We keep being shut out of tenders from water utilities and state food laboratories because our liquid chromatograph has no sampler for 1200 bar. I need an autosampler module for the stack: it takes liquid from well plates and vials by itself, overnight, and puts it into the flow between pump and column. It must hold two standard plates (127.76 × 85.48 mm, wells at 9 mm, also the 31.6 mm deep-well kind) and at least eight 2 mL vials, 12 × 32 mm. It should inject up to 30 µL in steps of 0.01 µL, with carry-over below 0.01 %, and interrupt the pump's flow for no more than 200 ms.

The other modules are 345 mm wide and 437 mm deep, and ours must line up with them, with nothing but plugged leads more than 5 mm proud. Keep it under 230 mm high and 18 kg. It carries 30 kg of modules, which locate on two lugs 8 × 4 × 1.2 mm, 276 mm apart, centred 8 mm ahead of the rear face. All modules have a recess for tubes in the front edge of their top and bottom, 122 mm wide and 33 mm deep. Pump and column connect by 1/16 inch capillaries with 10-32 coned fittings. Mains is 100 to 240 V on a C14 inlet. Expect water, methanol and acetonitrile; leaks must be caught, drained and reported.

The tenders ask for IEC 61010-1, no access to moving parts under power, and wearing parts that the laboratory's own technician can change without unstacking. We'll build 1,500 a year. We machine, fold sheet, weld and assemble in house; outside we have moulders, foundries, stampers, spring makers, grinders, platers, board assemblers and the usual catalogue suppliers.

# The design

**What 1200 bar does to a small needle**

1200 bar is 120 MPa, and it settles more than the plates do. The first choice is how the sample gets into the flow. A needle could draw it through a transfer line into a fixed loop, but 300 mm of 0.23 mm bore holds 12 µL, a large part of a 30 µL injection, and must be rinsed separately. I put the needle itself in the flow path. It draws the sample, returns to a seat, and a valve sends the pump's flow through loop, needle and seat, which rinses the inside with every run. For the outside there is a flush well 30 mm deep on the needle; a vial wets 29 mm.

The price is a seal that opens at every injection. The needle's 60° point seals on a band from Ø0.6 to Ø0.95. At the mean diameter the lift is π/4 × 0.775² × 120 = 57 N, so I press with 95 N. A Ø1.0 needle, 47 mm free, would buckle at about 86 N (fixed and pinned ends); Ø1.3 should hold about 180 N in its real mounting, which needs a test.

**Reaching 192 wells without a third slide**

The wells span 157 mm from front to rear. A Y slide would need that travel plus its bushes, so a guided beam over 200 mm long with its own drive, all carried on the X carriage. Instead a 100 mm arm turns about an upright axis midway between the two plates. The row nearest the pivot needs 98.8 mm of sideways reach, so 2 × 98.8 = 198 mm of X travel lets every well be reached with the arm to the left or to the right. I take 200. Z travels 65 mm and stops the tip 1 mm above the wells' floors. Raised, the pusher round the needle passes 34 mm over the vials.

The worst load on the guides comes with the needle about 17° left of straight ahead, 275 mm from the Z screw, which stands in line with its two guide rods. Z has a 0.18 N m stepper, of which I use half, and a Tr8 × 4 screw: 2π × 0.09 / 0.004 × 0.32 assumed efficiency = 45 N. Two Ø8 rods carry two ball bushes each, 24 mm between centres, so each bush sees 45 × 275 / (2 × 24) = 258 N against a static rating of 392 N. The carriage hangs on a Ø12 rod and leans on a track 137 mm below it. With the needle straight ahead, 290 mm from that rod, the same push puts 45 × 290 / 137 = 95 N on the track's rear roller.

This also shows why Z can't press the needle home: at the seat, 245 mm ahead of the rods, 95 N would put 485 N on each bush. A separate lock over the seat does it, with a ball plunger on an arm driven by a Tr8 × 2 screw that holds itself. It needs 130 N with friction and has 190 N rated.

X needs little: about 1.2 kg at 1 m/s² is 1.2 N plus friction, against 50 N. For theta, 0.1 kg taken wholly at the arm's end and brought to 180°/s in 0.1 s needs 0.03 N m; a 16:60 belt gives 0.33. The hollow shaft carries the capillary and a sensor lead, so the arm must not wind up. A loose stop ring allows the full turn and ends it 3° past each way, and a magnetic ring reads the angle at power-up.

**Metering and switching**

A Ø3 plunger would face 848 N and move 14 nL a half step, which misses 0.01 µL. Ø2 faces 377 N. With a 2 mm ball screw behind 16:40 it moves 6.3 nL, and the drive is rated at 600 N. A stroke of 13 mm gives 40.8 µL, which leaves room to overdraw.

The valve has six ports and a polyimide rotor, pressed on the stator by disc springs with 2.7 kN. On 18.3 mm² of land that is 148 MPa, above the 120 MPa it must hold. Turning it takes about 2.0 N m dry. The geared motor gives 0.7, so direct drive fails. A crank of 12 mm, 24 mm from the valve's shaft, works a slotted lever with a ratio of at least (24 + 12)/12 = 3, giving 2.1 N m, and it stops on dead centre at both ends. At 1600°/s its 240° takes 150 ms.

Opening the door cuts the supply of the sampling unit together with the robot's. A ball screw doesn't hold itself, so 1200 bar would then drive the metering ram back: 377 × 0.002 / 2π × 16/40 = 0.05 N m reaches a motor that holds about 0.02 N m without current. The controller therefore sends the valve to bypass before the door's bolt draws. That opens the loop to the waste, and with the pressure the 0.05 N m is gone.

**Box, materials and processes**

A case of 1.2 mm galvanised steel carries everything. It is turret-punched and bent, with tapped collars in place of loose nuts. Case and top plate are too large to tumble, so both faces of their blanks are brushed before bending; their inner burrs would otherwise cut whoever reaches in. The covers are moulded PC-ABS V0, 2.5 mm thick with 1° of draft; 1,500 a year supports moulds, and the ribs and screw bosses come with the shape. Ribs in the top cover and over each foot pass the stack's weight. Two moulded foam halves hold the fans and the main board and duct the air.

Carriage, jib and arm are glass-filled PA6, with bearing seats bored after moulding, or bushes bonded in on a mandrel, where alignment counts. The jib's lid is pegged and screwed all round, so the two make a box that resists twist. Most of what solvent wets is PP, PEEK, polyimide or stainless steel; the plunger is sapphire and its seal PTFE. Acetonitrile swells FKM and attacks PC, so the valve's isolation seal is EPDM, set in silicone grease, and the guard in front of the needle seat is clear PP. The ported pressure parts are turned or milled from 316, with lapped cones. Decks and end plates are laser-cut aluminium with bored seats. Motors, belts, screws, bushes, fittings, fans, the flush pump and the 24 V, 150 W supply are bought.

**Things that must bend**

Flat cables run in rolling loops to carriage and jib. The sample capillary, 0.36 × 0.23 mm, has an eleven-turn helix of 14 mm radius (about 1 m) that follows X and Z, and a coil on the jib's lid that winds with theta. I estimate 290 MPa from the movement at most, and 1200 bar gives another 290 MPa of hoop stress; its fatigue life must be tested.

**Building and servicing**

Valve, metering drive and lock are built on one chassis, and the robot in its frame. Into the case go supply, drip pan and tray base, then sampling unit, robot, fans, and the main board between its foam halves; tray, top, door and base follow. With its capillary undone, the needle holder comes off with two screws from above. Once their capillaries are undone and the guard is off, the seat lifts out after one set screw, and the metering head comes off forward with two screws. Three hold the valve's stator head, with the rotor seal behind it.

**Check against the brief**

- Plates and vials: met, two plates of either height and ten vials.
- Volume and step: met, 40.8 µL and 6.3 nL by geometry. Delivered accuracy, and carry-over below 0.01 %, to be tested.
- 1200 bar: the forces suffice on paper, but the plastics aren't shown to bear them. The PEEK seat takes 165 MPa with a friction of 0.2, or 223 without, and the polyimide land 148, against plain compressive strengths of about 120 and 130. Whether the steel behind them stops creep must be tested, or both need a stronger material. Seals and life to be tested.
- Flow interruption: 150 ms calculated, without the motor's ramps; to be tested.
- Footprint: met, 345 × 437 mm. The grip stands 1.5 mm proud at the side and the inlet 1.2 mm at the rear, where 5 mm is allowed.
- Height: met, 208 mm of 230 over the drain funnel, which rises into the next module's tube recess; the lugs end at 201.2 mm.
- Mass: met, 15.5 kg of 18.
- Stack load: (30 + 15.5) × 9.81 / 4 = 112 N a foot, to be tested.
- Tube recesses, capillary fittings and mains: met, 122 × 33 mm, 10-32 coned, and a C14 inlet with a 100 to 240 V supply.
- Lugs: met, above and below; 8 × 4 × 1.2 mm, 276 mm apart, 8 mm ahead of the rear face. On its feet alone the sampler would have to be lined up by hand on a lower module, so two rims moulded under the base take the upper 0.7 mm of that module's lugs, with 0.3 mm of play each way.
- Solvents: missed for acetonitrile, which attacks the PC of window, light pipe and optical sensors, the ABS of the trim strips and the PC-ABS of door frame, covers, base, nameplate, button and grip (step 2). The rest is to be tested.
- Leaks: missed for a loop that breaks over the tray or behind the valve, where there is no pan (step 3). Under seat, valve and metering head a pan, a drain and a sensor are there; to be tested.
- IEC 61010-1: not shown; earthing, insulation, heat and single faults of the door's interlock to be tested.
- Changing parts without unstacking: missed under another module. The door needs 125 mm of lift in front of the covers, but meets the front of the module above after 28 mm if that is built like ours, so a tray with vials or deep plates can't be drawn out there. As it stands, the sampler works only at the top of the stack (step 1).
- Access under power: opening the door cuts the supply of robot and sampling unit, whose loop is by then open to the waste; to be tested.

These weak spots stay open. A crash at Z's 90 N peak would mark the rods, since the bushes reach their rating at 68 N, so the needle is lowered at rated current, trimmed to a measured 45 N. The valve has only 5 % of torque in hand, on an assumed friction of 0.35, and at full speed its motor has no peak to add; the torque must be measured, and a stronger motor fitted if it falls short. The valve's 0.5 mm passages hold about six times the volume of 0.2 mm ones and will broaden peaks; if a trial with a column shows it, they must be made finer. Folded, the needle holder clears the jib by 2 mm, with perhaps 1 mm of tilt to allow for; if the first robot tilts more, the holder's nose must be shortened.

**What comes next**

The model below has none of these changes yet, and all hold up its release.

1. Hinge the door at one side instead of lifting it. Bolt and switch must be placed anew, and it needs 345 mm of free bench in front.
2. Choose the plastics of all parts named under "Solvents" by soaking samples in acetonitrile.
3. Close the tray base, put a pan under the rear of the sampling unit, and drain both past a leak sensor.

design.py (build123d, millimetres) builds the pieces and their assembly, and ends with product, the parts list, where each made piece names the folder of its shop programs. Its other words: bodies: what moves as one, the first standing still; joins: how the copies of a body hold; joints: a tree, each at 0 in the pose drawn; stops: copies that meet at the end of a range; loops: pins that close a linkage; couples: gears, screws, belts and cables; followers: pushed along until they touch; springs: their two ends; cables: drawn only; order: each copy with the way it comes from, and how far; show: about six seconds of the product at work; along: threaded on before the wire is fixed; pushed: stays until it is moved on; yearly: how many are made in a year; spec: the ratings, loads, sizes and flows of such a product; drives: what moves each axis; tools: tool points with their payload. Part 1 of 6:

FILE: design.py
"""Well-plate autosampler for a 1200 bar liquid chromatograph: cabinet, X-Z-theta needle robot and sampling unit."""

import math

from build123d import *


# ---- Cabinet
WIDTH, DEPTH, HEIGHT = 345, 437, 200
WALL, INSIDE_R, DRAFT, RIB_DRAFT = 2.5, 0.7, 1, 0.6
CORNER_R, SHUT_OFF = 1.2, 3  # inside corners of loaded mouldings; lean of an opening's edges, where the mould's halves shut on each other
BOSS, PILOT, RIB = 6.5, 2.3, 1.5  # bosses and cored holes for 2.9 tapping screws
COVER_FRONT = 11  # top cover and base stand back behind the door
TOP_WIDTH, TOP_RIM = 324, 187
BASE_WIDTH, BASE_BOTTOM = 318, 3
BASE_SLOT = 0.6  # each way: the base's screw slots point to its middle, and take up what it shrinks
ARCH_CHORD, ARCH_DEPTH = 122, 33
ARCH_R = (ARCH_CHORD**2 / 4 + ARCH_DEPTH**2) / (2 * ARCH_DEPTH)
ARCH_CENTRE = (0, COVER_FRONT + ARCH_DEPTH - ARCH_R)
ARCH_LIP, LABEL = 2.7, (96, 146, 9)
NAMEPLATE_X, NAMEPLATE_L, NAMEPLATE_T, NAMEPLATE_WRAP, NAMEPLATE_R = -112, 73, 1.2, 4, 0.6
LIGHT_X, LIGHT_Z, LIGHT_W, LIGHT_H = 144, 193.5, 10, 4
LUG_X, LUG_Y = 138, 429  # lugs that locate the next module of the stack
LUG_SEAT, LUG_SEAT_FOOT = (8.6, 4.6), 0.5  # rims under the base take the lugs of the module below, and end so far above its top
BUTTON_X, BUTTON_Z, BUTTON_W, BUTTON_H = -135, 9.75, 20, 5.5
SWITCH_Y, SWITCH_SIDE, SWITCH_H, SWITCH_STEM, BUTTON_TRAVEL = 25.7, 8.5, 8.2, 3.3, 2.5
GRIP_Y, GRIP_Z, GRIP_H, GRIP_DEPTH = 13, 102, 40, 18
GATE_TAB, GATE_TAB_X = (2, 4), 168.5  # the grip is gated on a tab that ends behind the cover's wall
FUNNEL_X, FUNNEL_Y, FUNNEL_Z, FUNNEL_D, FUNNEL_TURN = 38, 25, 197, 22, 8
FUNNEL_REACH, FUNNEL_STEM, FUNNEL_BORE, FUNNEL_FOOT = 12, 7, 4, 172
LEAK_PLANE_Z, LEAK_EAR = 178, 1.8
SNAP_ROOM = 0.25  # between the leak plane and the funnel's barb
LINE_WAY, LINE_COMB, LINE_Y = (3, 26, 22), (13, 15), 18  # left, right and rear of the notch for the stack's lines; where its comb begins
LINE_GRIPS = [(17.5, 3.1, 2.4), (23, 1.7, 1.2)]  # x, eye and throat for the solvent tube and the sleeved capillary

# ---- Door
DOOR_BOTTOM, DOOR_TOP, DOOR_T, DOOR_BROW = 14, 186, 10, 3.5
WINDOW_H, TRIM_H = 92, 3.5
FACING_TIP = 2.1  # wall at the ends of window and trim strips
DOOR_MID = (DOOR_BOTTOM + DOOR_TOP) / 2
OPENING = (-149, 138, 66, 144)
DOOR_LIFT = 125
RUNNER_H, RUNNER_X, RUNNER_BOSS_X, RUNNER_PITCH, RUNNER_PLAY = 40, 138, 143, 26, 0.1
RUNNER_SEAT, RUNNER_BACK, RUNNER_SET = 15.8, 28, 0.4  # its play is set in slots
DOOR_ROLLER_Y, DOOR_ROLLER_PITCH = 19.6, 28  # two rollers on each side wall, so that a door lifted at one end doesn't jam
DETENT_X, DETENT_D, DETENT_L, DETENT_BALL, DETENT_HOLE = 153, 5, 6, 4, 3  # the pair holds 9 N, the door weighs 2.8

# ---- Case
SHEET, CASE_X, FLOOR, CEILING, REAR = 1.2, 161, 16, 185.8, 434
UNDERSIDE, CASE_INSIDE = FLOOR - SHEET, CASE_X - SHEET
CASE_FRONT, FLOOR_FRONT, FLANGE_X, FLANGE_TOP = COVER_FRONT + SHEET, 21, 149, 184
TAB_BOTTOM = UNDERSIDE + RUNNER_H + DOOR_LIFT
RUNNER_WAY, WALL_FOOT = (147, 30), 19  # the floor is notched where the runners come in
RUNNER_Z = UNDERSIDE + RUNNER_H / 2
COLLAR_H, CLEAR_M3, CLEAR_M4 = 1.2, 3.4, 4.5  # sheet and collar give a thread as long as a nut's
LAP = 0.02  # between sheets that are screwed together
CORNER_X, CORNER_Z, CORNER_LOW = 153, 179.5, 30
EAR_SCREW, EAR_W = (73, 154), 14  # the top's front screws are reached through the open door, behind the lock
SIDE_SCREWS = [(y, z) for y in (95, 200, 395) for z in (30, 170)]
GRIP_SCREWS = [(GRIP_Y + 14.5, GRIP_Z + side * 6) for side in (-1, 1)]
TOP_SCREWS = [(x, y) for x in (-130, 130) for y in (50, 200, 410)]
LEAK_SCREWS = [(-76, 22), (76, 22)]
BASE_SCREWS = [(x, y) for x in (-146, 146) for y in (70, 229, 392)]
FEET = [(x, y) for x in (-135, 135) for y in (50, 415)]
FOOT_RIB = 8  # a rib from the side wall ends so far past each foot's middle, and carries the stack's weight
FRAME_SCREWS = [(x, y) for x in (-120, 105) for y in (244, 308)]
CHASSIS_SCREWS = [(22, 104), (22, 212), (96, 212)]
TRAY_BASE_SCREWS = [(-120, 40), (-12, 56)]
TRAY_SENSORS = [(-110, 227), (-30, 227)]
PAN_SCREWS = [(104, 28)]
LEAK_SENSOR, DOOR_SENSOR, DOOR_SWITCH = (104, 50), (142.5, 36), (39, RUNNER_Z)
FLEX_CLIP = (-4, 305)
EARTH = (22, 394)
LEAD_HOLE, LED_HOLE, FLOOR_HOLE = (-103, 334), (LIGHT_X, 36), 7
GROMMET, FRAME_GROMMET, GROMMET_GROOVE, GROMMET_LIP = (12, 8, 16), (16, 12, 21), 1.5, 2  # hole, bore and flange; the bores pass JST PH plugs of two and four ways
INTAKE = [(x, 337) for x in range(-92, 29, 12)]
SUPPLY_X, SUPPLY_Z, SUPPLY_L, SUPPLY_W, SUPPLY_H = -68, 68, 159, 97, 30
SUPPLY_SCREWS = [(SUPPLY_X + x, SUPPLY_Z + z) for x in (-58.5, 58.5) for z in (-38.5, 38.5)]
INLET_X, INLET_Z, INLET_W, INLET_H = 42, 100, 27.5, 32  # cut-out for an IEC 60320 C14 inlet
FAN_S, FAN_T = 60, 25
MAIN_FAN, EXHAUST_FAN = (-60, 377.5), (116, 425)  # x, and y of the outlet face
BOLT_D, SOLENOID_Y, SOLENOID_STROKE, SOLENOID_PITCH = 5, 43.5, 4.5, 23
LOCK_BLOCK = 8
SOLENOID_Z = RUNNER_Z + (LOCK_BLOCK + BOLT_D) / 2 + 0.8
SOLENOID_SCREWS = [(SOLENOID_Y, SOLENOID_Z + side * SOLENOID_PITCH / 2) for side in (-1, 1)]

# ---- Foam and boards
FOAM_X, FOAM_FRONT, FOAM_REAR = 157, 327, 430
BOARD_T, MAIN_BOARD_Y, MAIN_BOARD_Z, MAIN_BOARD_L, MAIN_BOARD_W = 1.6, 383.6, 148, 296, 100
FOAM_PEGS, FOAM_PEG_D, FOAM_SQUEEZE = [(-141, 365), (141, 400)], 7, 0.5
BLOCK_XS, BLOCK_W, BLOCK_L, BLOCK_H, BLOCK_EYE = (-122, -59.5, 36), 7, 8, 10, 7  # screwed to board and rear wall, they take the plugs' forces
REAR_SOCKETS = {"CAN 1": (-100, 18, 0.6, 16), "CAN 2": (-76, 18, 0.6, 16), "serial": (-35, 33, -0.65, 17), "remote": (8, 33, -0.65, 17), "switches": (60, 24, 0.6, 10)}  # x, width, sill, height
DRIVE_BOARD_L, DRIVE_BOARD_W, STANDOFF_H = 110, 50, 6
DRIVE_BOARD_HOLES = [(x, y) for x in (-51, 51) for y in (-21, 21)]
DRIVE_SOCKETS = {"ribbon": (-1.5, 19), "output": (5, -20)} | {f"input {k + 4}": (17.5 + 11.5 * k, 20) for k in range(3)}
DRIVE_SOCKETS |= {f"motor {k + 1}": (-39 + 15 * k, -20) for k in range(3)} | {f"input {k + 1}": (17 + 12 * k, -20) for k in range(3)}
MAIN_SOCKETS = {"main fan": -118, "power switch": -104, "door switch": -90, "strip": -76, "robot": -40, "supply": 12, "exhaust fan": 28, "sampler": 66, "solenoid": 100, "leak": 112, "status": 124}
MAIN_SOCKETS_Y, STRIP_SOCKET = -43, (68, 0)
ROBOT_BOARD, SAMPLER_BOARD = (-40, 100), (214, 99)  # x, z on the frame; y, z on the chassis
STRIP_X, STRIP_Y, STRIP_L, STRIP_W, STRIP_PITCH = -60, 233, 170, 12, 160

# ---- Tray
PLATE_L, PLATE_W, WELL_PITCH = 127.76, 85.48, 9  # ANSI/SLAS 1 and 4 microplate
PLATE_H, DEEP_PLATE_H, WELL_D, WELL_FLOOR = 14.4, 31.6, 6.8, 2
PLATE_X, PLATE_YS, PLATE_SEAT = -80, (73, 167), 24
TRAY_LEFT, TRAY_RIGHT, TRAY_FRONT, TRAY_REAR, TRAY_WALL, TRAY_TOP = -148, 6, 21, 214, 28, 38
HANDLE_X, HANDLE_W, TRAY_KEY = -38, 48, 4  # the handle stands out past the right side, so the tray goes in one way only
NEST_PLAY, NEST_H, NEST_UPRIGHT, NEST_RAMP, NEST_CORNER = 0.4, 6, 2.5, 30, 28
TRAY_BOTTOM, TRAY_PLAY = FLOOR + WALL, 0.3
MAGNET_D, MAGNET_T, MAGNET_X, MAGNET_Z, MAGNET_GAP = 8, 2, -5, 27.5, 0.3  # face to face, they draw the tray against its stop
VIAL_D, VIAL_H, VIAL_X, VIAL_PITCH = 11.6, 32, -5, 18  # 2 mL vial, 12 x 32
VIALS = [(VIAL_X, 39 + k * VIAL_PITCH) for k in range(10)]

# ---- Bought drive parts
NEMA14 = dict(side=35, length=34, pitch=26, shaft=20, cap=7, shaft_d=5, gear=0)
NEMA17 = dict(side=42.3, length=34, pitch=31, shaft=24, cap=8, shaft_d=5, gear=0)
NEMA17_GEARED = dict(NEMA17, length=76, shaft_d=8, gear=28)
MOTOR_PILOT, MOTOR_SHAFT, MOTOR_TAP, ENCODER_D, ENCODER_H = 22, 5, 4.5, 30, 8
PILOT_PLAY, BELT_SET, MOTOR_SLOT = 0.4, 1, 3.4  # a motor in slots is drawn back to tighten its belt
BELT_PITCH, BELT_W, PULLEY_L, PULLEY_HUB, BELT_LINE = 2, 6, 15, 6, 10.5  # GT2
HUB_D = {16: 13, 20: 16, 32: 16, 40: 18, 60: 20}
ROD_D, BUSH_D, BUSH_L = 8, 15, 24  # LM8UU ball bushes
X_ROD_D, X_BUSH_D, X_BUSH_L = 12, 21, 30  # LM12UU ball bushes
SCREW_D, JOURNAL, NUT_PILOT, NUT_PITCH, NUT_FLANGE = 8, 5, 10.2, 16, 4  # Tr8 lead screws
BEARINGS = {623: (3, 10, 4, 5.2), 625: (5, 16, 5, 8.5), "30/6": (6, 17, 9, 9.4), 688: (8, 16, 5, 10.6)}  # bore, outside, width, inner ring
SEAT_D, SEAT_DEPTH, SEAT_HOLE = 16, 5, 13  # seats of 625 and 688 bearings
PRESS, SEAT_PRESS, BORED_PRESS = 0.018, 0.01, 0.06  # under size: seats of pins and of bearings in metal, and bored seats in mouldings
BOND = 0.15  # over size: what is bonded into a moulding, lined up on a mandrel
SENSOR_H, SENSOR_TIP = 4.5, 9.5
SLIP, FLOAT, ROD_PLAY, LEAD_IN = 0.02, 0.6, 0.5, 0.4  # a screw's far bearing slides in its seat, on a wave washer; guide rods have end play


def centres(belt, small, large):
    """Distance between the axes of two pulleys under a belt, all given in teeth."""
    free, step = BELT_PITCH * (belt - (small + large) / 2), BELT_PITCH * (large - small) / (2 * math.pi)
    return (free + math.sqrt(free**2 - 8 * step**2)) / 4


def leg(long, other):
    return math.sqrt(long**2 - other**2)


def polar(radius, angle, about=(0, 0)):
    return about[0] + radius * math.cos(math.radians(angle)), about[1] + radius * math.sin(math.radians(angle))


# ---- Robot. Carriage and jib have x = 0 on the theta axis
X_LEFT, X_TRAVEL, Z_TRAVEL, ARM_L, PIVOT_Y, PUSHER_TRAVEL = -136, 200, 65, 100, 120, 35
X_LEAD, Z_LEAD = 8, 4
X_BELT, Z_BELT, THETA_BELT = (65, 16, 20), (48, 16, 16), (175, 16, 60)  # teeth of belt, motor pulley and driven pulley
FRAME_T, FRAME_LEFT, FRAME_RIGHT, FRAME_REAR, FRAME_TOP = 1.5, -158.5, 143, 323, 182
FRAME_BOTTOM, FRAME_LIPS = FLOOR + FRAME_T, (238.5, 216)
END_T, END_LEFT, END_RIGHT, END_FRONT, ROD_SOCKET = 6, -152.5, 135, 240, 4
END_TOP_SCREWS, END_REAR_SCREWS = (255, 295), (40, 76)
X_ROD, X_SCREW, X_TRACK = (309.5, 163), (311, 136), (262, 26)
X_MOTOR = (X_SCREW[0] + 37, X_SCREW[1] - leg(centres(*X_BELT), 37))
X_SENSOR, X_SENSOR_WAY, FLEX_SLOT = (-140, 112), (-103, 98), (14, 28)
CARRIAGE_LEFT, CARRIAGE_RIGHT, CARRIAGE_FRONT, CARRIAGE_BACK, CARRIAGE_KNEE = -16, 70, 276.5, 298, 110
DECK_Z, DECK_T, FOOT_Z, FOOT_T, LUG_U = 161, 4, 36, 3, 5
Z_RODS, Z_SCREW = [(-2, 287), (30, 287)], (52, 287)
Z_ROD_ENDS, Z_SCREW_ENDS = (FOOT_Z + WALL, DECK_Z + DECK_T - WALL), (42, 159)
Z_MOTOR = (Z_SCREW[0], Z_SCREW[1] - centres(*Z_BELT))
Z_PULLEY = DECK_Z + DECK_T + 1
ROLLERS = [(12, X_TRACK[0] + side * (X_ROD_D + BEARINGS[623][1]) / 2) for side in (-1, 1)]
JIB_Z, JIB_FLOOR, JIB_TOP, JIB_HEAD, JIB_ROOT, JIB_SIDES = 150, 3, 173, 23.3, 275.5, (-9, 33.3)
THETA_MOTOR = (12, PIVOT_Y + leg(centres(*THETA_BELT), 12))
THETA_PULLEY, THETA_BEARINGS = 156.5, (151, 172)
JIB_SHOULDER, JIB_KNEE, LID_INSET, LID_PEG, LID_PEG_H = PIVOT_Y + 6, 190, 3.6, 4.6, 1.2
ANGLE_SENSOR, ANGLE_RING, ANGLE_GAP = (0, PIVOT_Y + 24), (39, 1.5), 0.4
FOOT_CLIPS, POST_TOP, JIB_CLIP, JIB_CLIP_Z = [(53, FLEX_CLIP[1]), (62, 277.5)], 76, (40, 277.5), 118
FLEX_WAYS, PLUG_WAY = [(23, 234), (8, 175)], (12, 6)  # through the floor of the jib, which passes a JST PH plug of four ways, and through its lid
LEAF_T, LEAF_R, LEAF_OFFSET, LEAF_H, LEAF_HOLES, LEAF_DROP = 0.4, 1.6, 9, 6.5, (-20, -27), 3.5
BELT_DIP, BELT_BACK, IDLERS = 2.5, 0.376, {"Z": 13, "Theta": 21}  # an idler presses so deep into its belt, so far from the motor
LEAF_FREE = 5  # degrees that the leaf is bent further than it sits: 3 N on the idler
ARM_R, ARM_BOTTOM, ARM_TOP, ARM_SEAT, ARM_FLANGE, SHAFT_BORE = 14, 134, 147, 144, 22, 5.2  # folded, the arm clears the jib by 3; the loop's small fitting passes the bore
ARM_SCREWS = [polar(7.75, angle) for angle in (30, 150, 270)]
# A loose ring on the shaft's flange stops the arm just past half a turn each way: a peg of the jib meets its tab, and the tab one of two pegs of the arm
STOP_Z, STOP_T, STOP_BORE, STOP_D, STOP_TAB, STOP_REACH, OVERTURN = 147.6, 2, 10.3, 18, 5, 21.5, 3
JIB_PEG, JIB_PEG_R, ARM_PEG, ARM_PEG_R = 5, 19, 4, 13.5
STOP_SWING = OVERTURN + math.degrees(math.asin((STOP_TAB + JIB_PEG) / 2 / JIB_PEG_R))
ARM_PEGS = [polar(ARM_PEG_R, side * (STOP_SWING + math.degrees(math.asin((STOP_TAB + ARM_PEG) / 2 / ARM_PEG_R))) - 90) for side in (-1, 1)]
CARRIER_SCREWS, HOLDER_SCREWS = ([(side * x, y - ARM_L) for side in (-1, 1)] for x, y in ((5, 24), (8, 8)))
PUSHER_PINS, PIN_D, PIN_HEAD, PIN_GUIDE, GUIDE_ENDS = [(0, side * 7.5) for side in (-1, 1)], 3, 5, 7.7, (137.5, 142)
SCALE_Y, SCALE_W, SCALE_T, SCALE_L = 13.2, 3, 1, 52
NEEDLE_D, NEEDLE_BORE, NEEDLE_TIP = 1.3, 0.3, 92  # in its holder on the arm it buckles at 180 N
HOLDER_Z, HOLDER_H, HOLDER_W, HOLDER_ENDS, HOLDER_FORK, HOLDER_NOSE, HOLDER_TOP = 139, 5.5, 22.4, (-3.2, 11.5), 8.6, 5.5, 148  # the nose clears the jib by 2
PUSHER_Z, PUSHER_T, PUSHER_BORE = NEEDLE_TIP - 2, 3, 5  # its pins let it sway 1.1, so it never touches the needle, and the gap holds no drop
PUSHER_SPRING = dict(wire=0.38, outer=5.7, active_coils=19.5, free_length=66, fitted_length=GUIDE_ENDS[0] - PUSHER_Z - PUSHER_T)  # two give 2.7 to 7 N, and strip a vial's septum off the needle

# ---- Sampling unit
CHASSIS_T, BULKHEAD, CHASSIS_LEFT, CHASSIS_RIGHT, CHASSIS_REAR = 2, 78, 14, 157, 222
SEAT, FLUSH_PORT, WASH_DRAIN, PAN_DRAIN = (24, 42), (22, 66), (22, 55), (21, 30)
SEAT_DECK_Z, SEAT_DECK_T, TOP_DECK_Z, TOP_DECK_T = 64, 8, 161, 6
SEAT_DECK_TOP, SEAT_TOP, SEAT_DROP = SEAT_DECK_Z + SEAT_DECK_T, 83.5, 11
CUP_RIM, WELL_TOP, WASH_DROP = 79, 78, 44  # the well rinses 30 of the needle; a vial wets 29 at most
HOSE_BORE, HOSE_D, BARB_CREST, BARB_BORE, HOSE_GRIP = 3.2, 4.8, 4, 1.6, 8  # 1/8 x 3/16 inch hose, for the flush port's feed and drain
TOWER_T, TOWER_FRONT, TOWER_LEFT, TOWER_RIGHT, TOWER_SCREWS, TOWER_SIDE_SCREW = 2, 32, 42, 100.5, (67, 92), 52
DECK_LEVELS = (SEAT_DECK_Z + SEAT_DECK_T / 2, TOP_DECK_Z + TOP_DECK_T / 2)
DECK_SCREWS, SIDE_DOOR_SCREWS = (44, 76), [(52, 88), (52, 118)]
LOCK_SPINDLE, LOCK_ROD, LOCK_LEAD, LOCK_BELT, LOCK_TRAVEL = (54, 48), (78, 48), 2, (108, 16, 32), 15
LOCK_MOTOR = (LOCK_SPINDLE[0] + 65, LOCK_SPINDLE[1] + leg(centres(*LOCK_BELT), 65))
PAD_D, PAD_L, PAD_BALL, PAD_STROKE, PAD_PRESSED = 10, 23, 6, 2, 1.6  # a ball plunger presses the needle into its seat with 95 N; 1200 bar lifts it with 57 N at the middle of the sealing band
LOCK_Z, LOCK_T, LOCK_GUIDE, LOCK_BUSH = HOLDER_TOP - SEAT_DROP + LOCK_TRAVEL + PAD_STROKE - PAD_PRESSED, 7, 36, 12
LOCK_BOSS, LOCK_HALF = 20, 13
LOCK_UP_SENSOR = (LOCK_ROD[0] - 2, LOCK_ROD[1] + LOCK_HALF + 1 + SENSOR_TIP)  # under the top deck; it sees the arm once the ball is 0.8 clear of the holder
LOCK_DOWN_SENSOR = (LOCK_ROD[0] + SENSOR_TIP - 2, LOCK_Z + LOCK_T - LOCK_GUIDE - LOCK_TRAVEL + 0.5)  # in the tower; it sees the boss once the pad presses with 83 N
LINE_CLIP = (75, 140)  # on the tower's front, it keeps the stack's lines 15 behind the door
PORT = PORT_D, PORT_THREAD, PORT_DRILL, PORT_DEPTH, PORT_TUBE, PORT_L = 4.83, 6.2, 4.05, 7.5, 1.6, 12  # 10-32 UNF port for 1/16 inch tube
LOOP_PORT, PORT_PITCH = (3, 3.5, 2.5, 5, 1, 7.8), 0.794  # the same sizes of an M3 port for a 1 mm sleeve; pitch of the 10-32 thread
PORT_TAPER = 40  # the cone in which a ferrule grips its tube; step-drilled and lapped, for want of a form reamer
PORT_SLOPE = 2 * math.tan(math.radians(PORT_TAPER / 2))
PORT_CONE = (PORT_DRILL - PORT_TUBE) / PORT_SLOPE
PUMP, PUMP_HOLE, PUMP_PITCH = (128, 46), 28, 42
PUMP_EARS = [polar(PUMP_PITCH / 2, angle) for angle in (120, -60)]  # it is unscrewed and drawn out past the door's solenoid
# Valve and metering drive have z = 0 on the bulkhead's face, and +z toward the door
VALVE, VALVE_D, VALVE_SHAFT, VALVE_ROOM, VALVE_SPIGOT = (60, 43), 40, 10, 24.6, 16
SPRINGS_Z, DISC_T, DISC_RISE, THRUST_H, VALVE_SHIM = 4, 1.1, 0.15, 9, 0.5  # DIN 2093 A20 discs as fitted, 51100 bearing, and a shim picked for 2.7 kN
DISC_PAIRS, DISC_PAIR_H = 4, 2 * DISC_T + DISC_RISE  # pressed 1.2 in all: 0.1 of wear at the rotor takes 225 N
THRUST_Z = SPRINGS_Z + DISC_PAIRS * DISC_PAIR_H
RING_Z, STATOR_Z, ROTOR_T, ROTOR_D, SHAFT_HEAD = 27, 35, 4, 18, 20
LAND_D, LAND_H = 5.2, 0.3  # the rotor bears only on this land, 18.3 mm2 beside its grooves, with 148 MPa; a 45 degree flank backs its edge
BEARING_RING_D, BEARING_RING_L, CORD, GLAND_D, GLAND_L = 25.6, 4, 2.5, 24.3, 3.4  # the O-ring is squeezed 14 %
STATOR_RIM, STATOR_SEAT, PORT_CIRCLE, PORT_LEAN, PORT_ROOT = 9.5, 6, 1.5, 35, (2.5, 3)
PASSAGE_D, GROOVE_W = 0.5, 0.5
PORT_ANGLES = [90 + 60 * k for k in range(6)]  # pump, metering head, plug, waste, seat, column
STATOR_SCREWS = [polar(16.25, angle) for angle in (0, 120, 240)]
STATOR_PINS, STATOR_PIN, STATOR_PIN_DEPTH = [polar(16.25, angle) for angle in (60, 180)], 3, 4
VALVE_SCREWS = [(0, -15.5), (0, 15.5)]
ROTOR_PINS = [polar(6.5, angle) for angle in (60, 180, 300)]
VALVE_SWING, CRANK_R, CRANK_PIN, LEVER_Z, LEVER_T, LEVER_TAIL, CRANK_T = 60, 12, 5, -9, 6, 20, 9
CRANK_X = CRANK_R / math.sin(math.radians(VALVE_SWING / 2))
CRANK_SWEEP = 180 + VALVE_SWING
BRACKET_Y, BRACKET_SCREWS = 112, [(60, 100), (108, 100)]
VALVE_SWITCHES = [Rot(0, 0, 180 + side * VALVE_SWING / 2) * Pos(LEVER_TAIL + 5.7, 0, -CHASSIS_T - 2.9) * Rot(90 - side * 90, 0, 0) * Rot(0, 0, 90) for side in (-1, 1)]
SWITCH_HOLES = [(place * Pos(x, 0, 0)).position for place in VALVE_SWITCHES for x in (-3.25, 3.25)]
METER, METER_RODS = (129, 97), [(-19, 0), (19, 0)]
HEAD_D, HEAD_FLATS, HEAD_FLANGE, HEAD_BOSS, HEAD_L, HEAD_PORTS = 48, 34, 10, 30, 30, ((90, 21), (270, 16))
PLUNGER_D, PLUNGER_TRAVEL, PLUNGER_TIP, CHAMBER_D, CHAMBER_L = 2, 13, 27, 2.3, 22  # 40 microlitres
OVERRUN = 0.5  # from each end of the stroke to a stop; at the front one the plunger is still 0.5 clear
GUIDE_L, GUIDE_NOSE, GUIDE_PILOT, GUIDE_FLANGE, SEAL_D, SEAL_L = 4, 6, 11, 6, 5, 3  # the guide's spigot follows the seal into its bore and bears its 2 kN; the head seats on the flange alone
RAM_Z, RAM_L, RAM_W, RAM_H, BALL_NUT_D, BALL_LEAD = -22.5, 33, 52, 22, 14, 2
BALL_NUT_SCREWS = [polar(10.5, angle) for angle in (30, 150, 210, 330)]
METER_PLATE_Z, METER_PLATE_T, METER_BELT = -80, 10, (67, 16, 40)
METER_MOTOR, METER_SIDE_SCREWS, METER_SENSOR = (0, centres(*METER_BELT)), (-12, 38), (0, -21.5)
BEARING_SCREWS, WASHER = [polar(11.5, angle) for angle in (60, 240)], (3.2, 9, 0.8)  # their washers hold the thrust bearing in
PLUNGER_FOOT_Z = RAM_Z + 2
PLUNGER_SPRING = dict(wire=1, outer=9.6, active_coils=11, free_length=40, fitted_length=-CHASSIS_T - PLUNGER_FOOT_Z)  # 26 to 10 N


def well(plate, column, row):
    return PLATE_X + (column - 6.5) * WELL_PITCH, PLATE_YS[plate] + (4.5 - row) * WELL_PITCH


def aim(point, side):
    """Pivot's x and arm's angle from straight ahead that put the needle over a point, with the arm to the left (-1) or right (1)."""
    across = side * leg(ARM_L, point[1] - PIVOT_Y)
    return point[0] - across, math.degrees(math.atan2(across, PIVOT_Y - point[1]))


PIVOT_X, ARM_ANGLE = aim(well(0, 2, 5), -1)


# ---- Sketches and features
def rect(left, right, low, high, radius=0):
    with BuildSketch() as sketch:
        with Locations(((left + right) / 2, (low + high) / 2)):
            RectangleRounded(abs(right - left), abs(high - low), radius) if radius else Rectangle(abs(right - left), abs(high - low))
    return sketch.sketch


def rects(width, height, points, radius=0):
    return Sketch([rect(a - width / 2, a + width / 2, b - height / 2, b + height / 2, radius).face() for a, b in points])


def discs(diameter, points=((0, 0),)):
    with BuildSketch() as sketch:
        with Locations(*points):
            Circle(diameter / 2)
    return sketch.sketch


def slots(width, *ends):
    """Round-ended slots, each from one centre to another."""
    with BuildSketch() as sketch:
        for start, end in ends:
            SlotCenterPoint(((start[0] + end[0]) / 2, (start[1] + end[1]) / 2), end, width)
    return sketch.sketch


def outline(*corners):
    """A polygon; a third number rounds that corner."""
    points = [corner[:2] for corner in corners]
    turning = sum(a[0] * b[1] - a[1] * b[0] for a, b in zip(points, points[1:] + points[:1]))
    with BuildSketch() as sketch:
        Polygon(*(points if turning > 0 else points[::-1]), align=None)
        for corner in corners:
            if len(corner) == 3:
                fillet(sketch.vertices().sort_by_distance((*corner[:2], 0))[0], corner[2])
    return sketch.sketch


def fold(corner, first, second, thickness, radius=None):
    """Section of a square bend in sheet: its outer corner, and where its two legs end."""
    a, b = corner
    p, q, radius = a + math.copysign(thickness, first - a), b + math.copysign(thickness, second - b), radius or thickness
    return outline((a, b, radius + thickness), (first, b), (first, q), (p, q, radius), (p, second), (a, second))


def square(pitch, about=(0, 0)):
    return [(about[0] + a * pitch / 2, about[1] + b * pitch / 2) for a in (-1, 1) for b in (-1, 1)]


def shifted(points, by):
    return [(a + by[0], b + by[1]) for a, b in points]


def facing(origin, way, x_dir=None):
    """A place whose z axis points the given way."""
    return Plane(origin, x_dir or ((0, 1, 0) if abs(way[0]) > 0.9 else (1, 0, 0)), way).location


def prism(sketch, start, end, draft=0, along="z"):
    """A sketch drawn along x, y or z, whose own axes are the other two; with draft it narrows toward its end."""
    plane = {"x": Plane.YZ.offset(start), "y": Plane.XZ.offset(-start), "z": Plane.XY.offset(start)}[along]
    way = Vector(*((end - start) * (axis == along) for axis in "xyz"))
    solids = []
    for face in sketch.faces():
        if draft:
            small = face.outer_wire().offset_2d(-abs(end - start) * math.tan(math.radians(draft)), kind=Kind.INTERSECTION)
            solids.append(Solid.make_loft([plane * face.outer_wire(), Pos(way) * (plane * small)], ruled=True))
        else:
            solids.append(Solid.extrude(plane * face, way))
    return solids


def pad(sketch, start, end, draft=0, along="z"):
    add(prism(sketch, start, end, draft, along))


def pocket(sketch, start, end, draft=0, along="z"):
    add(prism(sketch, start, end, draft, along), mode=Mode.SUBTRACT)


def hollow(sketch, start, end, draft=DRAFT, along="z", radius=INSIDE_R):
    """The inside of a moulded shell, its floor blended into its walls."""
    for room in prism(sketch, start, end, draft, along):
        floor = room.faces().sort_by(getattr(Axis, along.upper()))[-(end > start)]
        add(room.fillet(radius, floor.edges()), mode=Mode.SUBTRACT)


def turned(*profile, mode=Mode.ADD, at=Location()):
    """Revolves corners given as diameter and height about z."""
    add(at * Solid.revolve(Plane.XZ * outline(*[(d / 2, z) for d, z in profile]).face(), 360, Axis.Z), mode=mode)


def drilled(diameter, depth, at):
    """A blind hole with the point of a 118 degree drill, going in against the z axis of its place."""
    turned((0, 0.5), (diameter, 0.5), (diameter, -depth), (0, -depth - 0.3 * diameter), mode=Mode.SUBTRACT, at=at)


def tapped(size, depth, places):
    """Blind tapped holes, drilled three pitches past the thread."""
    pitch = {3: 0.5, 4: 0.7}[size]
    for place in places:
        drilled(size - pitch, depth + 3 * pitch, place)
        turned((0, 0.5), (size, 0.5), (size, -depth), (0, -depth), mode=Mode.SUBTRACT, at=place)


def port(place, passage=0, size=PORT):
    """A high-pressure port: thread, cone, the pilot on whose flat floor the tube ends, and the passage from there to so deep."""
    d, threaded, drill, depth, tube, length = size
    if passage:
        drilled(PASSAGE_D, passage, place)
    turned((0, 0.5), (d, 0.5), (d, -threaded), (drill, -threaded), (drill, -depth),
           (tube, -depth - (drill - tube) / PORT_SLOPE), (tube, -length), (0, -length), mode=Mode.SUBTRACT, at=place)


def seats(diameter, points, mouth, floor, along="z"):
    """Bores with a lead-in at the mouth."""
    way = [math.copysign(axis == along, mouth - floor) for axis in "xyz"]
    depth, axis = abs(floor - mouth), "xyz".index(along)
    for point in points:
        place = facing((*point[:axis], mouth, *point[axis:]), way)
        turned((0, 0), (diameter + 2 * LEAD_IN, 0), (diameter, -LEAD_IN), (diameter, -depth), (0, -depth), mode=Mode.SUBTRACT, at=place)


def collars(points, face, way, thickness, along="z", size=3):
    """Tapped collars drawn from a sheet's face."""
    pad(discs(size + thickness, points), face, face + way * COLLAR_H, along=along)
    pocket(discs(size, points), face - way * thickness, face + way * COLLAR_H, along=along)


def bosses(points, root, tip, depth, along="z"):
    """Bosses cored for tapping screws."""
    pad(discs(BOSS, points), root, tip, RIB_DRAFT, along)
    pocket(discs(PILOT, points), tip, tip + math.copysign(depth, root - tip), RIB_DRAFT, along)


def gusset(plan, top, bottom, side_view, along):
    """A drafted wall that hangs from a deck, trimmed to its side view."""
    with BuildPart() as wall:
        pad(plan, top, bottom, RIB_DRAFT)
        add(prism(side_view, -DEPTH, DEPTH, along=along), mode=Mode.INTERSECT)
    return wall.part


def motor_slots(motor, about, wheel):
    """Ends of four slots that lie along the belt."""
    run = math.degrees(math.atan2(wheel[1] - about[1], wheel[0] - about[0]))
    return [(polar(-BELT_SET, run, hole), polar(BELT_SET, run, hole)) for hole in square(motor["pitch"], about)]


def motor_seat(motor, about, start, end, along="z", wheel=None):
    """Holes for a motor, or slots if it drives that wheel by a belt."""
    pocket(discs(MOTOR_PILOT + (2 * BELT_SET if wheel else PILOT_PLAY), [about]), start, end, along=along)
    pocket(slots(MOTOR_SLOT, *motor_slots(motor, about, wheel)) if wheel else discs(CLEAR_M3, square(motor["pitch"], about)), start, end, along=along)


def bearing_seat(point, mouth, far_side, along="z", press=SEAT_PRESS):
    seats(SEAT_D - press, [point], mouth, mouth + math.copysign(SEAT_DEPTH, far_side - mouth), along)
    pocket(discs(SEAT_HOLE, [point]), mouth, far_side, along=along)


# ---- Covers and door
def arched(width, rear, inset=0):
    """Plan of top cover and base, with the recess for tubes in the front edge."""
    with BuildSketch() as plan:
        add(rect(inset - width / 2, width / 2 - inset, COVER_FRONT + inset, rear - inset, 1))
        add(discs(2 * (ARCH_R + inset), [ARCH_CENTRE]), mode=Mode.SUBTRACT)
    return plan.sketch


def light_opening(start=COVER_FRONT):
    return prism(rects(LIGHT_W + 0.2, LIGHT_H + 0.2, [(LIGHT_X, LIGHT_Z)]), start, COVER_FRONT + WALL + 1, along="y")


def make_top_cover():
    under = HEIGHT - WALL
    with BuildPart() as cover:
        pad(arched(TOP_WIDTH, DEPTH), TOP_RIM, HEIGHT, DRAFT)
        fillet(cover.faces().sort_by(Axis.Z)[-1].edges(), 0.6)
        hollow(arched(TOP_WIDTH, DEPTH, WALL), TOP_RIM, under)
        pad(rects(8, 4, [(-LUG_X, LUG_Y), (LUG_X, LUG_Y)], 1.5), HEIGHT, HEIGHT + 1.2, 15)
        bosses(TOP_SCREWS + LEAK_SCREWS, under, TOP_RIM, 10.5)
        pad(rects(RIB, 360, [(x, 240) for x in (-100, -35, 35, 100)]), under, TOP_RIM, RIB_DRAFT)  # they carry the stack
        lip = discs(2 * (ARCH_R + 1.8), [ARCH_CENTRE]) - discs(2 * (ARCH_R + 0.4), [ARCH_CENTRE])
        pad(lip & rect(-WIDTH, WIDTH, COVER_FRONT + 4.5, DEPTH), TOP_RIM, TOP_RIM - ARCH_LIP)
        add(NAMEPLATE_PLACE * nameplate_rebate(), mode=Mode.SUBTRACT)
        add(light_opening(), mode=Mode.SUBTRACT)
    return cover.part


def on_top_strip(x, depth):
    """A place on the top cover's drafted front, so deep under its face."""
    return Pos(x, COVER_FRONT, TOP_RIM) * Rot(90 - DRAFT, 0, 0) * Pos(0, LIGHT_Z - TOP_RIM, -depth)


NAMEPLATE_PLACE = on_top_strip(NAMEPLATE_X, NAMEPLATE_T)


def nameplate_wrap(wider=0, higher=0):
    top = (HEIGHT - TOP_RIM) / 2
    return rect(-NAMEPLATE_L / 2 - wider, NAMEPLATE_L / 2 + wider, top - NAMEPLATE_T, top + higher)


def wrap_corner(part):
    return part.edges().filter_by(Axis.X).sort_by_distance((0, (HEIGHT - TOP_RIM) / 2 - NAMEPLATE_T, 0))[0]


def nameplate_rebate():
    with BuildPart() as rebate:
        pad(rects(NAMEPLATE_L + 0.4, 20, [(0, 0)]), 0, 3)
        pad(nameplate_wrap(0.2, 3), 0, NAMEPLATE_T - NAMEPLATE_WRAP - 0.2)
        fillet(wrap_corner(rebate), NAMEPLATE_R + 0.2)
    return rebate.part


def make_nameplate():
    """It wraps over the top cover's edge."""
    with BuildPart() as plate:
        pad(rects(NAMEPLATE_L, HEIGHT - TOP_RIM, [(0, 0)]), 0, NAMEPLATE_T)
        pad(nameplate_wrap(), 0, NAMEPLATE_T - NAMEPLATE_WRAP, RIB_DRAFT)
        fillet([plate.faces().sort_by(Axis.Z)[-1].edges().sort_by(Axis.Y)[-1], wrap_corner(plate)], NAMEPLATE_R)
    return plate.part


def make_light_pipe():
    with BuildPart() as pipe:
        pad(rects(LIGHT_W - 0.1, LIGHT_H - 0.1, [(0, 0)], 0.4), 0, WALL + 0.2)
        pad(rects(LIGHT_W + 4, LIGHT_H + 3, [(0, 0)], 0.8), 0, -1.5)
        pad(discs(6), -1.5, -7, DRAFT)
        pocket(discs(3.1), -7, -1.5)  # for a 3 mm LED
    return pipe.part


def button_notch():
    return prism(rects(BUTTON_W + 1.5, 10, [(BUTTON_X, COVER_FRONT)]), UNDERSIDE, BUTTON_Z - BUTTON_H / 2 - 0.4, SHUT_OFF)


def label_recess():
    """Its ends lean more than its back."""
    with BuildPart() as recess:
        pad(rect(*LABEL[:2], COVER_FRONT - 3, COVER_FRONT + 3), UNDERSIDE, LABEL[2], SHUT_OFF)
        pocket(rect(0, WIDTH, COVER_FRONT + 0.4, DEPTH), LABEL[2], UNDERSIDE, DRAFT)
    return recess.part.solids()


def base_slots():
    middle = Vector(*BASE_SCREWS[0]) / 2 + Vector(*BASE_SCREWS[-1]) / 2
    runs = [math.degrees(math.atan2(y - middle.Y, x - middle.X)) for x, y in BASE_SCREWS]
    return slots(CLEAR_M3, *[(polar(-BASE_SLOT, run, hole), polar(BASE_SLOT, run, hole)) for hole, run in zip(BASE_SCREWS, runs)])


def screw_wells():
    return prism(discs(8, BASE_SCREWS), BASE_BOTTOM, UNDERSIDE - WALL, DRAFT)


def make_base():
    floor = BASE_BOTTOM + WALL
    with BuildPart() as base:
        pad(arched(BASE_WIDTH, DEPTH), UNDERSIDE, BASE_BOTTOM, DRAFT)
        fillet(base.faces().sort_by(Axis.Z)[0].edges(), 0.6)
        hollow(arched(BASE_WIDTH, DEPTH, WALL), UNDERSIDE, floor)
        lugs = [(-LUG_X, LUG_Y), (LUG_X, LUG_Y)]
        pad(rects(LUG_SEAT[0] + 2 * RIB, LUG_SEAT[1] + 2 * RIB, lugs, RIB), BASE_BOTTOM, LUG_SEAT_FOOT, DRAFT)
        pocket(rects(*LUG_SEAT, lugs, 0.5), LUG_SEAT_FOOT, BASE_BOTTOM, DRAFT)
        pad(rects(RIB, 250, [(x, 185) for x in (-95, -45, 5, 70)]), floor, UNDERSIDE, RIB_DRAFT)
        for x, y in FEET:
            side = math.copysign(1, x)
            pad(rect(x - side * FOOT_RIB, side * (BASE_WIDTH - WALL) / 2, y - RIB / 2, y + RIB / 2), floor, UNDERSIDE, RIB_DRAFT)
        pad(discs(13, BASE_SCREWS), floor, UNDERSIDE, DRAFT)
        add(screw_wells() + button_notch() + label_recess(), mode=Mode.SUBTRACT)
        pocket(base_slots(), BASE_BOTTOM, UNDERSIDE)
        pocket(discs(7, FRAME_SCREWS), BASE_BOTTOM, floor)  # the robot's screws are reached from below
        pocket(slots(5, *[((x, y - 5), (x, y + 5)) for x, y in INTAKE]), BASE_BOTTOM, floor)
        socket = [(BUTTON_X, SWITCH_Y - SWITCH_H / 2)]  # holds the power switch
        pad(rects(SWITCH_SIDE + 3.6, SWITCH_H + 3.6, socket), floor, floor + 3)
        pocket(rects(SWITCH_SIDE + BOND, SWITCH_H + BOND, socket), floor, floor + 3)
        pocket(rects(6.6, SWITCH_H + 5, socket), floor + 1.2, floor + 3)
    return base.part


def make_power_button():
    with BuildPart() as button:
        pad(rects(BUTTON_W, BUTTON_H, [(0, 0)], 2), 0, WALL, DRAFT)
        pad(rects(BUTTON_W, BUTTON_H, [(0, 0)], 2) - rects(BUTTON_W - 2.4, BUTTON_H - 2.4, [(0, 0)], 0.8), 0, -BUTTON_TRAVEL)
        pocket(rects(5, 2, [(0, 0)], 0.3), WALL, WALL - 0.3)  # window
        pad(rects(6, BUTTON_H, [(0, 0)], 0.5), 0, -4.4, RIB_DRAFT)
        pocket(rects(SWITCH_STEM - 0.08, SWITCH_STEM - 0.08, [(0, 0)]), -4.4, -2.7)
        pocket(discs(2.6), -2.7, 0)
    return button.part


def grip_shape(grow=0):
    with BuildSketch() as shape:
        with Locations((GRIP_Y + 2, GRIP_Z)):
            Ellipse(GRIP_DEPTH + grow, GRIP_H / 2 + grow)
        add(rect(GRIP_Y - grow, GRIP_Y + GRIP_H, GRIP_Z - GRIP_H, GRIP_Z + GRIP_H), mode=Mode.INTERSECT)
    return shape.sketch


def side_cover(side):
    rim, face, front = side * CASE_X, side * WIDTH / 2, DOOR_T + 0.5
    with BuildPart() as cover:
        pad(rect(front, DEPTH, DOOR_BOTTOM, DOOR_TOP, 2), rim, face, DRAFT, "x")
        fillet(cover.faces().sort_by(Axis.X)[-(side > 0)].edges(), 1.2)
        hollow(rect(front + 2, DEPTH - WALL, DOOR_BOTTOM + WALL, DOOR_TOP - WALL, 1), rim, face - side * WALL, DRAFT, "x")
        bosses(SIDE_SCREWS, face - side * WALL, rim, 9, "x")
        pad(rects(RIB, 150, [(y, DOOR_MID) for y in (110, 160, 250, 300, 350)]), face - side * WALL, rim, RIB_DRAFT, "x")
        if side > 0:
            pocket(grip_shape(0.3), face, face - WALL, along="x")
            pocket(rects(8, 11, [(front + 6.5, DOOR_BOTTOM + 17.5)], 0.5), face, face - 0.5, along="x")
    return cover.part


def make_left_cover():
    return side_cover(-1)


def make_right_cover():
    return side_cover(1)


GRIP_BACK, GRIP_TIP = WIDTH / 2 - 1, GRIP_Y + 2 + GRIP_DEPTH


def gate_tab(inset=0):
    thick, wide = GATE_TAB
    return prism(rect(GRIP_TIP - thick + inset, GRIP_TIP + GRIP_H, GRIP_Z - wide / 2, GRIP_Z + wide / 2), GRIP_BACK, GATE_TAB_X, SHUT_OFF, "x")


def make_side_grip():
    back, face = GRIP_BACK, WIDTH / 2 + 1.5
    with BuildPart() as grip:
        pad(grip_shape(), back, face, along="x")
        fillet(grip.faces().sort_by(Axis.X)[-1].edges().filter_by(GeomType.LINE), 1.2)
        add(gate_tab()[0] & prism(grip_shape(), back, CASE_X, along="x")[0])
        bosses(GRIP_SCREWS, back, CASE_X, 10.5, "x")
    return grip.part


def make_door_frame():
    half, band = WIDTH / 2, WINDOW_H / 2 + TRIM_H
    low, high = DOOR_MID - band, DOOR_MID + band
    with BuildPart() as door:
        pad(rect(-half, half, DOOR_BOTTOM, DOOR_TOP, 1.5), DOOR_T, 0, DRAFT, "y")
        fillet(door.faces().sort_by(Axis.Y)[0].edges(), 1.2)
        add(prism(outline((0, 0), (DEPTH, 0), (DEPTH, DOOR_TOP), (0, DOOR_TOP, DOOR_BROW)), -WIDTH, WIDTH, along="x"), mode=Mode.INTERSECT)
        pocket(rect(-WIDTH, WIDTH, low - 0.2, high + 0.2), 0, DOOR_T, DRAFT, "y")
        add(rounded_ends(rect(WALL - half, half - WALL, low - WALL, high + WALL), DRAFT))  # window and trim strips are bonded to it
        for bottom, top in ((DOOR_BOTTOM + WALL, low - WALL), (high + WALL, DOOR_TOP - WALL)):
            hollow(rect(WALL - half, half - WALL, bottom, top, 1), DOOR_T, WALL, DRAFT, "y")
        pocket(rect(2 * WALL - half, half - 2 * WALL, low - WALL - 1, high + WALL + 1, 1), DOOR_T, 2 * WALL, DRAFT, "y")
        pocket(rect(*OPENING, 1.5), 0, DOOR_T, along="y")
        bosses(RUNNER_SCREWS, WALL, CASE_FRONT - RUNNER_PLAY, 9, "y")
        pad(rects(1.8, 30, [(side * (CASE_INSIDE - 3), RUNNER_Z) for side in (-1, 1)]), WALL, CASE_FRONT - RUNNER_PLAY, RIB_DRAFT, "y")  # run on the case's flanges
    return door.part


RUNNER_SCREWS = [(side * RUNNER_BOSS_X, RUNNER_Z + z * RUNNER_PITCH / 2) for side in (-1, 1) for z in (-1, 1)]


def rounded_ends(sketch, draft):
    """A block from the door's back to the back of its facing, with its upright front edges rounded."""
    block = prism(sketch, DOOR_T, WALL, draft, "y")[0]
    return block.fillet(INSIDE_R, block.faces().sort_by(Axis.Y)[0].edges().filter_by(Axis.Z))


def facing_hollow():
    return [rounded_ends(rects(WIDTH - 2 * FACING_TIP, HEIGHT, [(0, 0)]), SHUT_OFF)]


def door_facing(height):
    """A band across the door's front that wraps round both ends."""
    half = WIDTH / 2
    with BuildPart() as band:
        pad(rect(-half, half, -height / 2, height / 2), DOOR_T, 0, RIB_DRAFT, "y")
        fillet(band.faces().sort_by(Axis.Y)[0].edges().filter_by(Axis.Z), 1.2)
        add(facing_hollow(), mode=Mode.SUBTRACT)
    return band.part


def make_window():
    return door_facing(WINDOW_H)


def make_trim_strip():
    return door_facing(TRIM_H - 0.1)


DOOR_ROLLERS = [(CASE_INSIDE - BEARINGS[623][1] / 2 - 0.05, side * DOOR_ROLLER_PITCH / 2) for side in (-1, 1)]
DOOR_MAGNET = (4, 3)

def make_door_runner():
    foot, lip, half = CASE_FRONT - RUNNER_PLAY, CASE_FRONT + SHEET + RUNNER_PLAY, RUNNER_H / 2
    with BuildPart() as runner:
        pad(rect(RUNNER_X, CASE_INSIDE - 1.5, -half, half), lip, RUNNER_SEAT, along="y")
        pad(rect(RUNNER_X, FLANGE_X - 0.6, -half, half), lip, foot, along="y")
        pad(rects(FLANGE_X - 0.6 - RUNNER_X, 3, [((FLANGE_X - 0.6 + RUNNER_X) / 2, side * (half - 1.5)) for side in (-1, 1)]), foot, DOOR_T + 0.6, along="y")  # meet the door's stops
        pad(rects(LOCK_BLOCK, LOCK_BLOCK, [(DETENT_X, 0)]), RUNNER_SEAT, RUNNER_BACK, RIB_DRAFT, "y")  # the lock's bolt stands over it
        pad(discs(BOSS, DOOR_ROLLERS), RUNNER_SEAT, DOOR_ROLLER_Y - 0.5, RIB_DRAFT, "y")
        pad(discs(4.8, DOOR_ROLLERS), DOOR_ROLLER_Y - 0.5, DOOR_ROLLER_Y, along="y")
        pocket(discs(PILOT, DOOR_ROLLERS), DOOR_ROLLER_Y, lip, RIB_DRAFT, "y")
        pocket(discs(DETENT_D - 0.08, [(DETENT_X, 0)]), lip, lip + DETENT_L, along="y")  # its floor takes the detent's thrust
        pocket(discs(DOOR_MAGNET[0] - 0.08, [(DETENT_X, 0)]), RUNNER_BACK, RUNNER_BACK - DOOR_MAGNET[1], along="y")
        pocket(slots(3.1, *[((RUNNER_BOSS_X - RUNNER_SET, z), (RUNNER_BOSS_X + RUNNER_SET, z)) for z in (-RUNNER_PITCH / 2, RUNNER_PITCH / 2)]), foot, RUNNER_SEAT, along="y")
    return runner.part


def make_funnel():
    """An elbow: the mouth looks along -y, the stem points down."""
    foot, mouth = FUNNEL_FOOT - FUNNEL_Z, facing((0, 0, 0), (0, -1, 0))
    with BuildPart() as funnel:
        turned((0, -3.5), (6, -3.5), (8, -2), (8.4, 3.6), (FUNNEL_D, FUNNEL_REACH - 1.5), (FUNNEL_D, FUNNEL_REACH), (0, FUNNEL_REACH), at=mouth)
        collar, barb = LEAK_PLANE_Z + 5 - FUNNEL_Z, LEAK_PLANE_Z - SNAP_ROOM - FUNNEL_Z  # they hold it in the leak plane
        turned((0, 0), (FUNNEL_STEM - 0.2, 0), (FUNNEL_STEM - 0.2, collar + 1.5), (FUNNEL_STEM + 1.6, collar + 0.8), (FUNNEL_STEM + 1.6, collar), (FUNNEL_STEM + 0.08, collar),
               (FUNNEL_STEM + 0.08, barb), (FUNNEL_STEM + 0.8, barb), (FUNNEL_STEM + 0.8, barb - 0.4), (FUNNEL_STEM - 0.2, barb - 3), (FUNNEL_STEM - 1, foot), (0, foot))
        add(funnel_mouth(), mode=Mode.SUBTRACT)
        add(funnel_bore(), mode=Mode.SUBTRACT)
        pocket(rect(-1.2, 1.2, barb + SNAP_ROOM + 1.8, collar - 0.6), -FUNNEL_STEM, FUNNEL_STEM, along="x")  # the leak plane drains through these windows
    return funnel.part


def funnel_bore():
    return prism(discs(FUNNEL_BORE), FUNNEL_FOOT - FUNNEL_Z, 0, DRAFT)


def funnel_mouth(beyond=0):
    with BuildPart() as room:
        turned((0, -2), (4.8, -2), (5.2, 4), (FUNNEL_D - 2, FUNNEL_REACH), (FUNNEL_D - 2, FUNNEL_REACH + 1 + beyond), (0, FUNNEL_REACH + 1 + beyond), at=facing((0, 0, 0), (0, -1, 0)))
    return room.part


def leak_plan(inset=0):
    with BuildSketch() as plan:
        add(discs(2 * (ARCH_R + 4 - inset), [ARCH_CENTRE]))
        add(rect(inset - 63, 63 - inset, CASE_FRONT + inset, DEPTH), mode=Mode.INTERSECT)
    return plan.sketch


def line_way(grow=0):
    return rect(LINE_WAY[0] - grow, LINE_WAY[1] + grow, 0, LINE_WAY[2] + grow, 1 + grow)


def make_leak_plane():
    floor = LEAK_PLANE_Z + 2
    with BuildPart() as plane:
        pad(leak_plan(), CEILING, LEAK_PLANE_Z, DRAFT)
        pad(slots(10, *[((x, y), (0.7 * x, y)) for x, y in LEAK_SCREWS]), CEILING, CEILING - LEAK_EAR)
        pocket(leak_plan(2), CEILING, floor, DRAFT)
        pad(line_way(2.1) & rect(-WIDTH, WIDTH, CASE_FRONT + 1, DEPTH), floor, CEILING, DRAFT)  # a wall round the notch
        pocket(line_way(), LEAK_PLANE_Z, CEILING, DRAFT)
        pad(rect(LINE_COMB[0], LINE_WAY[1] + 1, LINE_COMB[1], LINE_WAY[2] + 1), CEILING, CEILING - LEAK_EAR)  # a line's fitting passes beside the comb
        for x, eye, throat in LINE_GRIPS:
            pocket(discs(eye, [(x, LINE_Y)]) + rect(x - throat / 2, x + throat / 2, CASE_FRONT, LINE_Y), CEILING, CEILING - LEAK_EAR)
        pad(discs(FUNNEL_STEM + 4, [(FUNNEL_X, FUNNEL_Y)]), floor, floor + 3, DRAFT)
        pocket(rects(FUNNEL_STEM + 6, 4, [(FUNNEL_X, FUNNEL_Y)]), floor, floor + 3)  # way to the funnel's windows
        pocket(discs(FUNNEL_STEM, [(FUNNEL_X, FUNNEL_Y)]), LEAK_PLANE_Z, floor + 3)
        pocket(discs(3.1, LEAK_SCREWS), CEILING, LEAK_PLANE_Z)
    return plane.part


# ---- Case, foam and boards
CORNERS = [(side * CORNER_X, CORNER_Z) for side in (-1, 1)]
LOW_CORNERS = [(side * CORNER_X, CORNER_LOW) for side in (-1, 1)]
BLOCK_SCREWS = [(x, MAIN_BOARD_Z + BOARD_T + BLOCK_EYE) for x in BLOCK_XS]
FLOOR_COLLARS = CHASSIS_SCREWS + TRAY_BASE_SCREWS + TRAY_SENSORS + PAN_SCREWS + [LEAK_SENSOR, DOOR_SENSOR]


def make_case():
    flat, back = CASE_X - 2 * SHEET, REAR - 2 * SHEET
    with BuildPart() as case:
        pad(rect(-flat, flat, RUNNER_WAY[1], back - 1) + rect(-RUNNER_WAY[0], RUNNER_WAY[0], FLOOR_FRONT, back - 1), UNDERSIDE, FLOOR)
        pad(fold((REAR + SHEET, UNDERSIDE), back - 2, FLANGE_TOP, SHEET), 2 - flat, flat - 2, along="x")
        for side in (-1, 1):
            wall, inside = side * CASE_X, side * CASE_INSIDE
            pad(fold((wall, UNDERSIDE), side * FLANGE_X, CEILING, SHEET), RUNNER_WAY[1], back - 1, along="y")
            pad(fold((wall, CASE_FRONT), side * FLANGE_X, RUNNER_WAY[1] + 1, SHEET), WALL_FOOT, FLANGE_TOP)
            pad(fold((wall, REAR - LAP), side * FLANGE_X, back - 2, SHEET), FLOOR + 4, FLANGE_TOP)
            pocket(discs(3.1, SIDE_SCREWS), wall, inside, along="x")
            collars([EAR_SCREW] + (SOLENOID_SCREWS if side > 0 else [DOOR_SWITCH]), wall, side, SHEET, "x")
        pocket(discs(3.1, GRIP_SCREWS), CASE_X, CASE_INSIDE, along="x")
        pocket(slots(3, *[((y, z), (y, z + 17)) for y in (340, 346, 384, 390) for z in (90, 116)]), -CASE_X, -CASE_INSIDE, along="x")
        front = CASE_FRONT + SHEET
        for x in (-DETENT_X, DETENT_X):  # a hole holds the door open, a slot shut
            pocket(discs(DETENT_HOLE, [(x, RUNNER_Z + DOOR_LIFT)]) + rect(x - DETENT_HOLE / 2, x + DETENT_HOLE / 2, FLOOR, RUNNER_Z + DETENT_HOLE / 2), CASE_FRONT, front, along="y")
        collars(CORNERS + LOW_CORNERS, REAR - LAP - SHEET, -1, SHEET, "y")
        for sketch in (
            discs(CLEAR_M3, CORNERS + LOW_CORNERS + SUPPLY_SCREWS + BLOCK_SCREWS),
            rects(INLET_W, INLET_H, [(INLET_X, INLET_Z)]),
            slots(3, *[((x, 121), (x, 138)) for x in range(-136, 9, 6)]),
            slots(3, *[((EXHAUST_FAN[0] + x, z), (EXHAUST_FAN[0] + x, z + 17)) for x in range(-24, 25, 6) for z in (26, 50)]),
            *[rect(x - w / 2, x + w / 2, MAIN_BOARD_Z + sill, MAIN_BOARD_Z + sill + h) for x, w, sill, h in REAR_SOCKETS.values()],
        ):
            pocket(sketch, REAR, REAR + SHEET, along="y")
        collars(FLOOR_COLLARS, UNDERSIDE, -1, SHEET)
        collars(BASE_SCREWS, FLOOR, 1, SHEET)
        collars([EARTH], UNDERSIDE, -1, SHEET, size=4)
        pocket(discs(CLEAR_M3, FRAME_SCREWS) + discs(GROMMET[0], [LEAD_HOLE]) + discs(FLOOR_HOLE, [PAN_DRAIN, FLEX_CLIP, *BRACKET_SCREWS]), UNDERSIDE, FLOOR)
        pocket(slots(3, *[((x, y - 8.5), (x, y + 8.5)) for x, y in INTAKE]), UNDERSIDE, FLOOR)
    return case.part


def make_top_plate():
    front, rear, ear = COVER_FRONT + 2 * SHEET, REAR + 2 * SHEET, EAR_SCREW[0]
    with BuildPart() as plate:
        pad(rect(-CASE_X, CASE_X, front + 1.5, REAR - 2), CEILING, TOP_RIM)
        pad(fold((rear, TOP_RIM), REAR - 3, CORNER_Z - 4.7, SHEET), -CASE_X, CASE_X, along="x")
        for side in (-1, 1):
            pad(fold((COVER_FRONT, TOP_RIM), front + 3, TAB_BOTTOM, SHEET), side * RUNNER_X, side * CASE_X, along="x")  # stops the door
            pocket(rect(side * (CASE_X - 6), side * WIDTH, ear - EAR_W / 2 - 2, ear + EAR_W / 2 + 2), CEILING, TOP_RIM)
            pad(fold((side * (CASE_INSIDE - LAP), TOP_RIM), side * (CASE_X - 7), EAR_SCREW[1] - 5, SHEET), ear - EAR_W / 2, ear + EAR_W / 2, along="y")
        pocket(discs(2 * (ARCH_R + 2.3), [ARCH_CENTRE]), CEILING, TOP_RIM)
        pocket(discs(3.1, TOP_SCREWS + LEAK_SCREWS) + discs(GROMMET[0], [LED_HOLE]), CEILING, TOP_RIM)
        pocket(discs(CLEAR_M3, CORNERS), REAR, rear, along="y")
        pocket(discs(CLEAR_M3, [EAR_SCREW]), -CASE_X, CASE_X, along="x")
    return plate.part


def foam_rooms():
    """Rooms for supply and inlet, and for each fan its pocket, whose draft grips it, and its duct."""
    fan_top = FLOOR + FAN_S
    with BuildPart() as rooms:
        pad(rect(-WIDTH, 66, 383, DEPTH + 30, 10), FLOOR, MAIN_BOARD_Z - 8, SHUT_OFF)
        for x, outlet in (MAIN_FAN, EXHAUST_FAN):
            pad(rects(FAN_S + 0.6, FAN_T + 0.6, [(x, outlet - FAN_T / 2)]), FLOOR, fan_top, RIB_DRAFT)
            pad(rects(FAN_S - 5, 90, [(x, outlet - FAN_T / 2)]), FLOOR, fan_top - 4, SHUT_OFF)
        pad(rect(140, FOAM_X + 5, 388, 397), FLOOR, FLOOR + 6, SHUT_OFF)
    return rooms.part
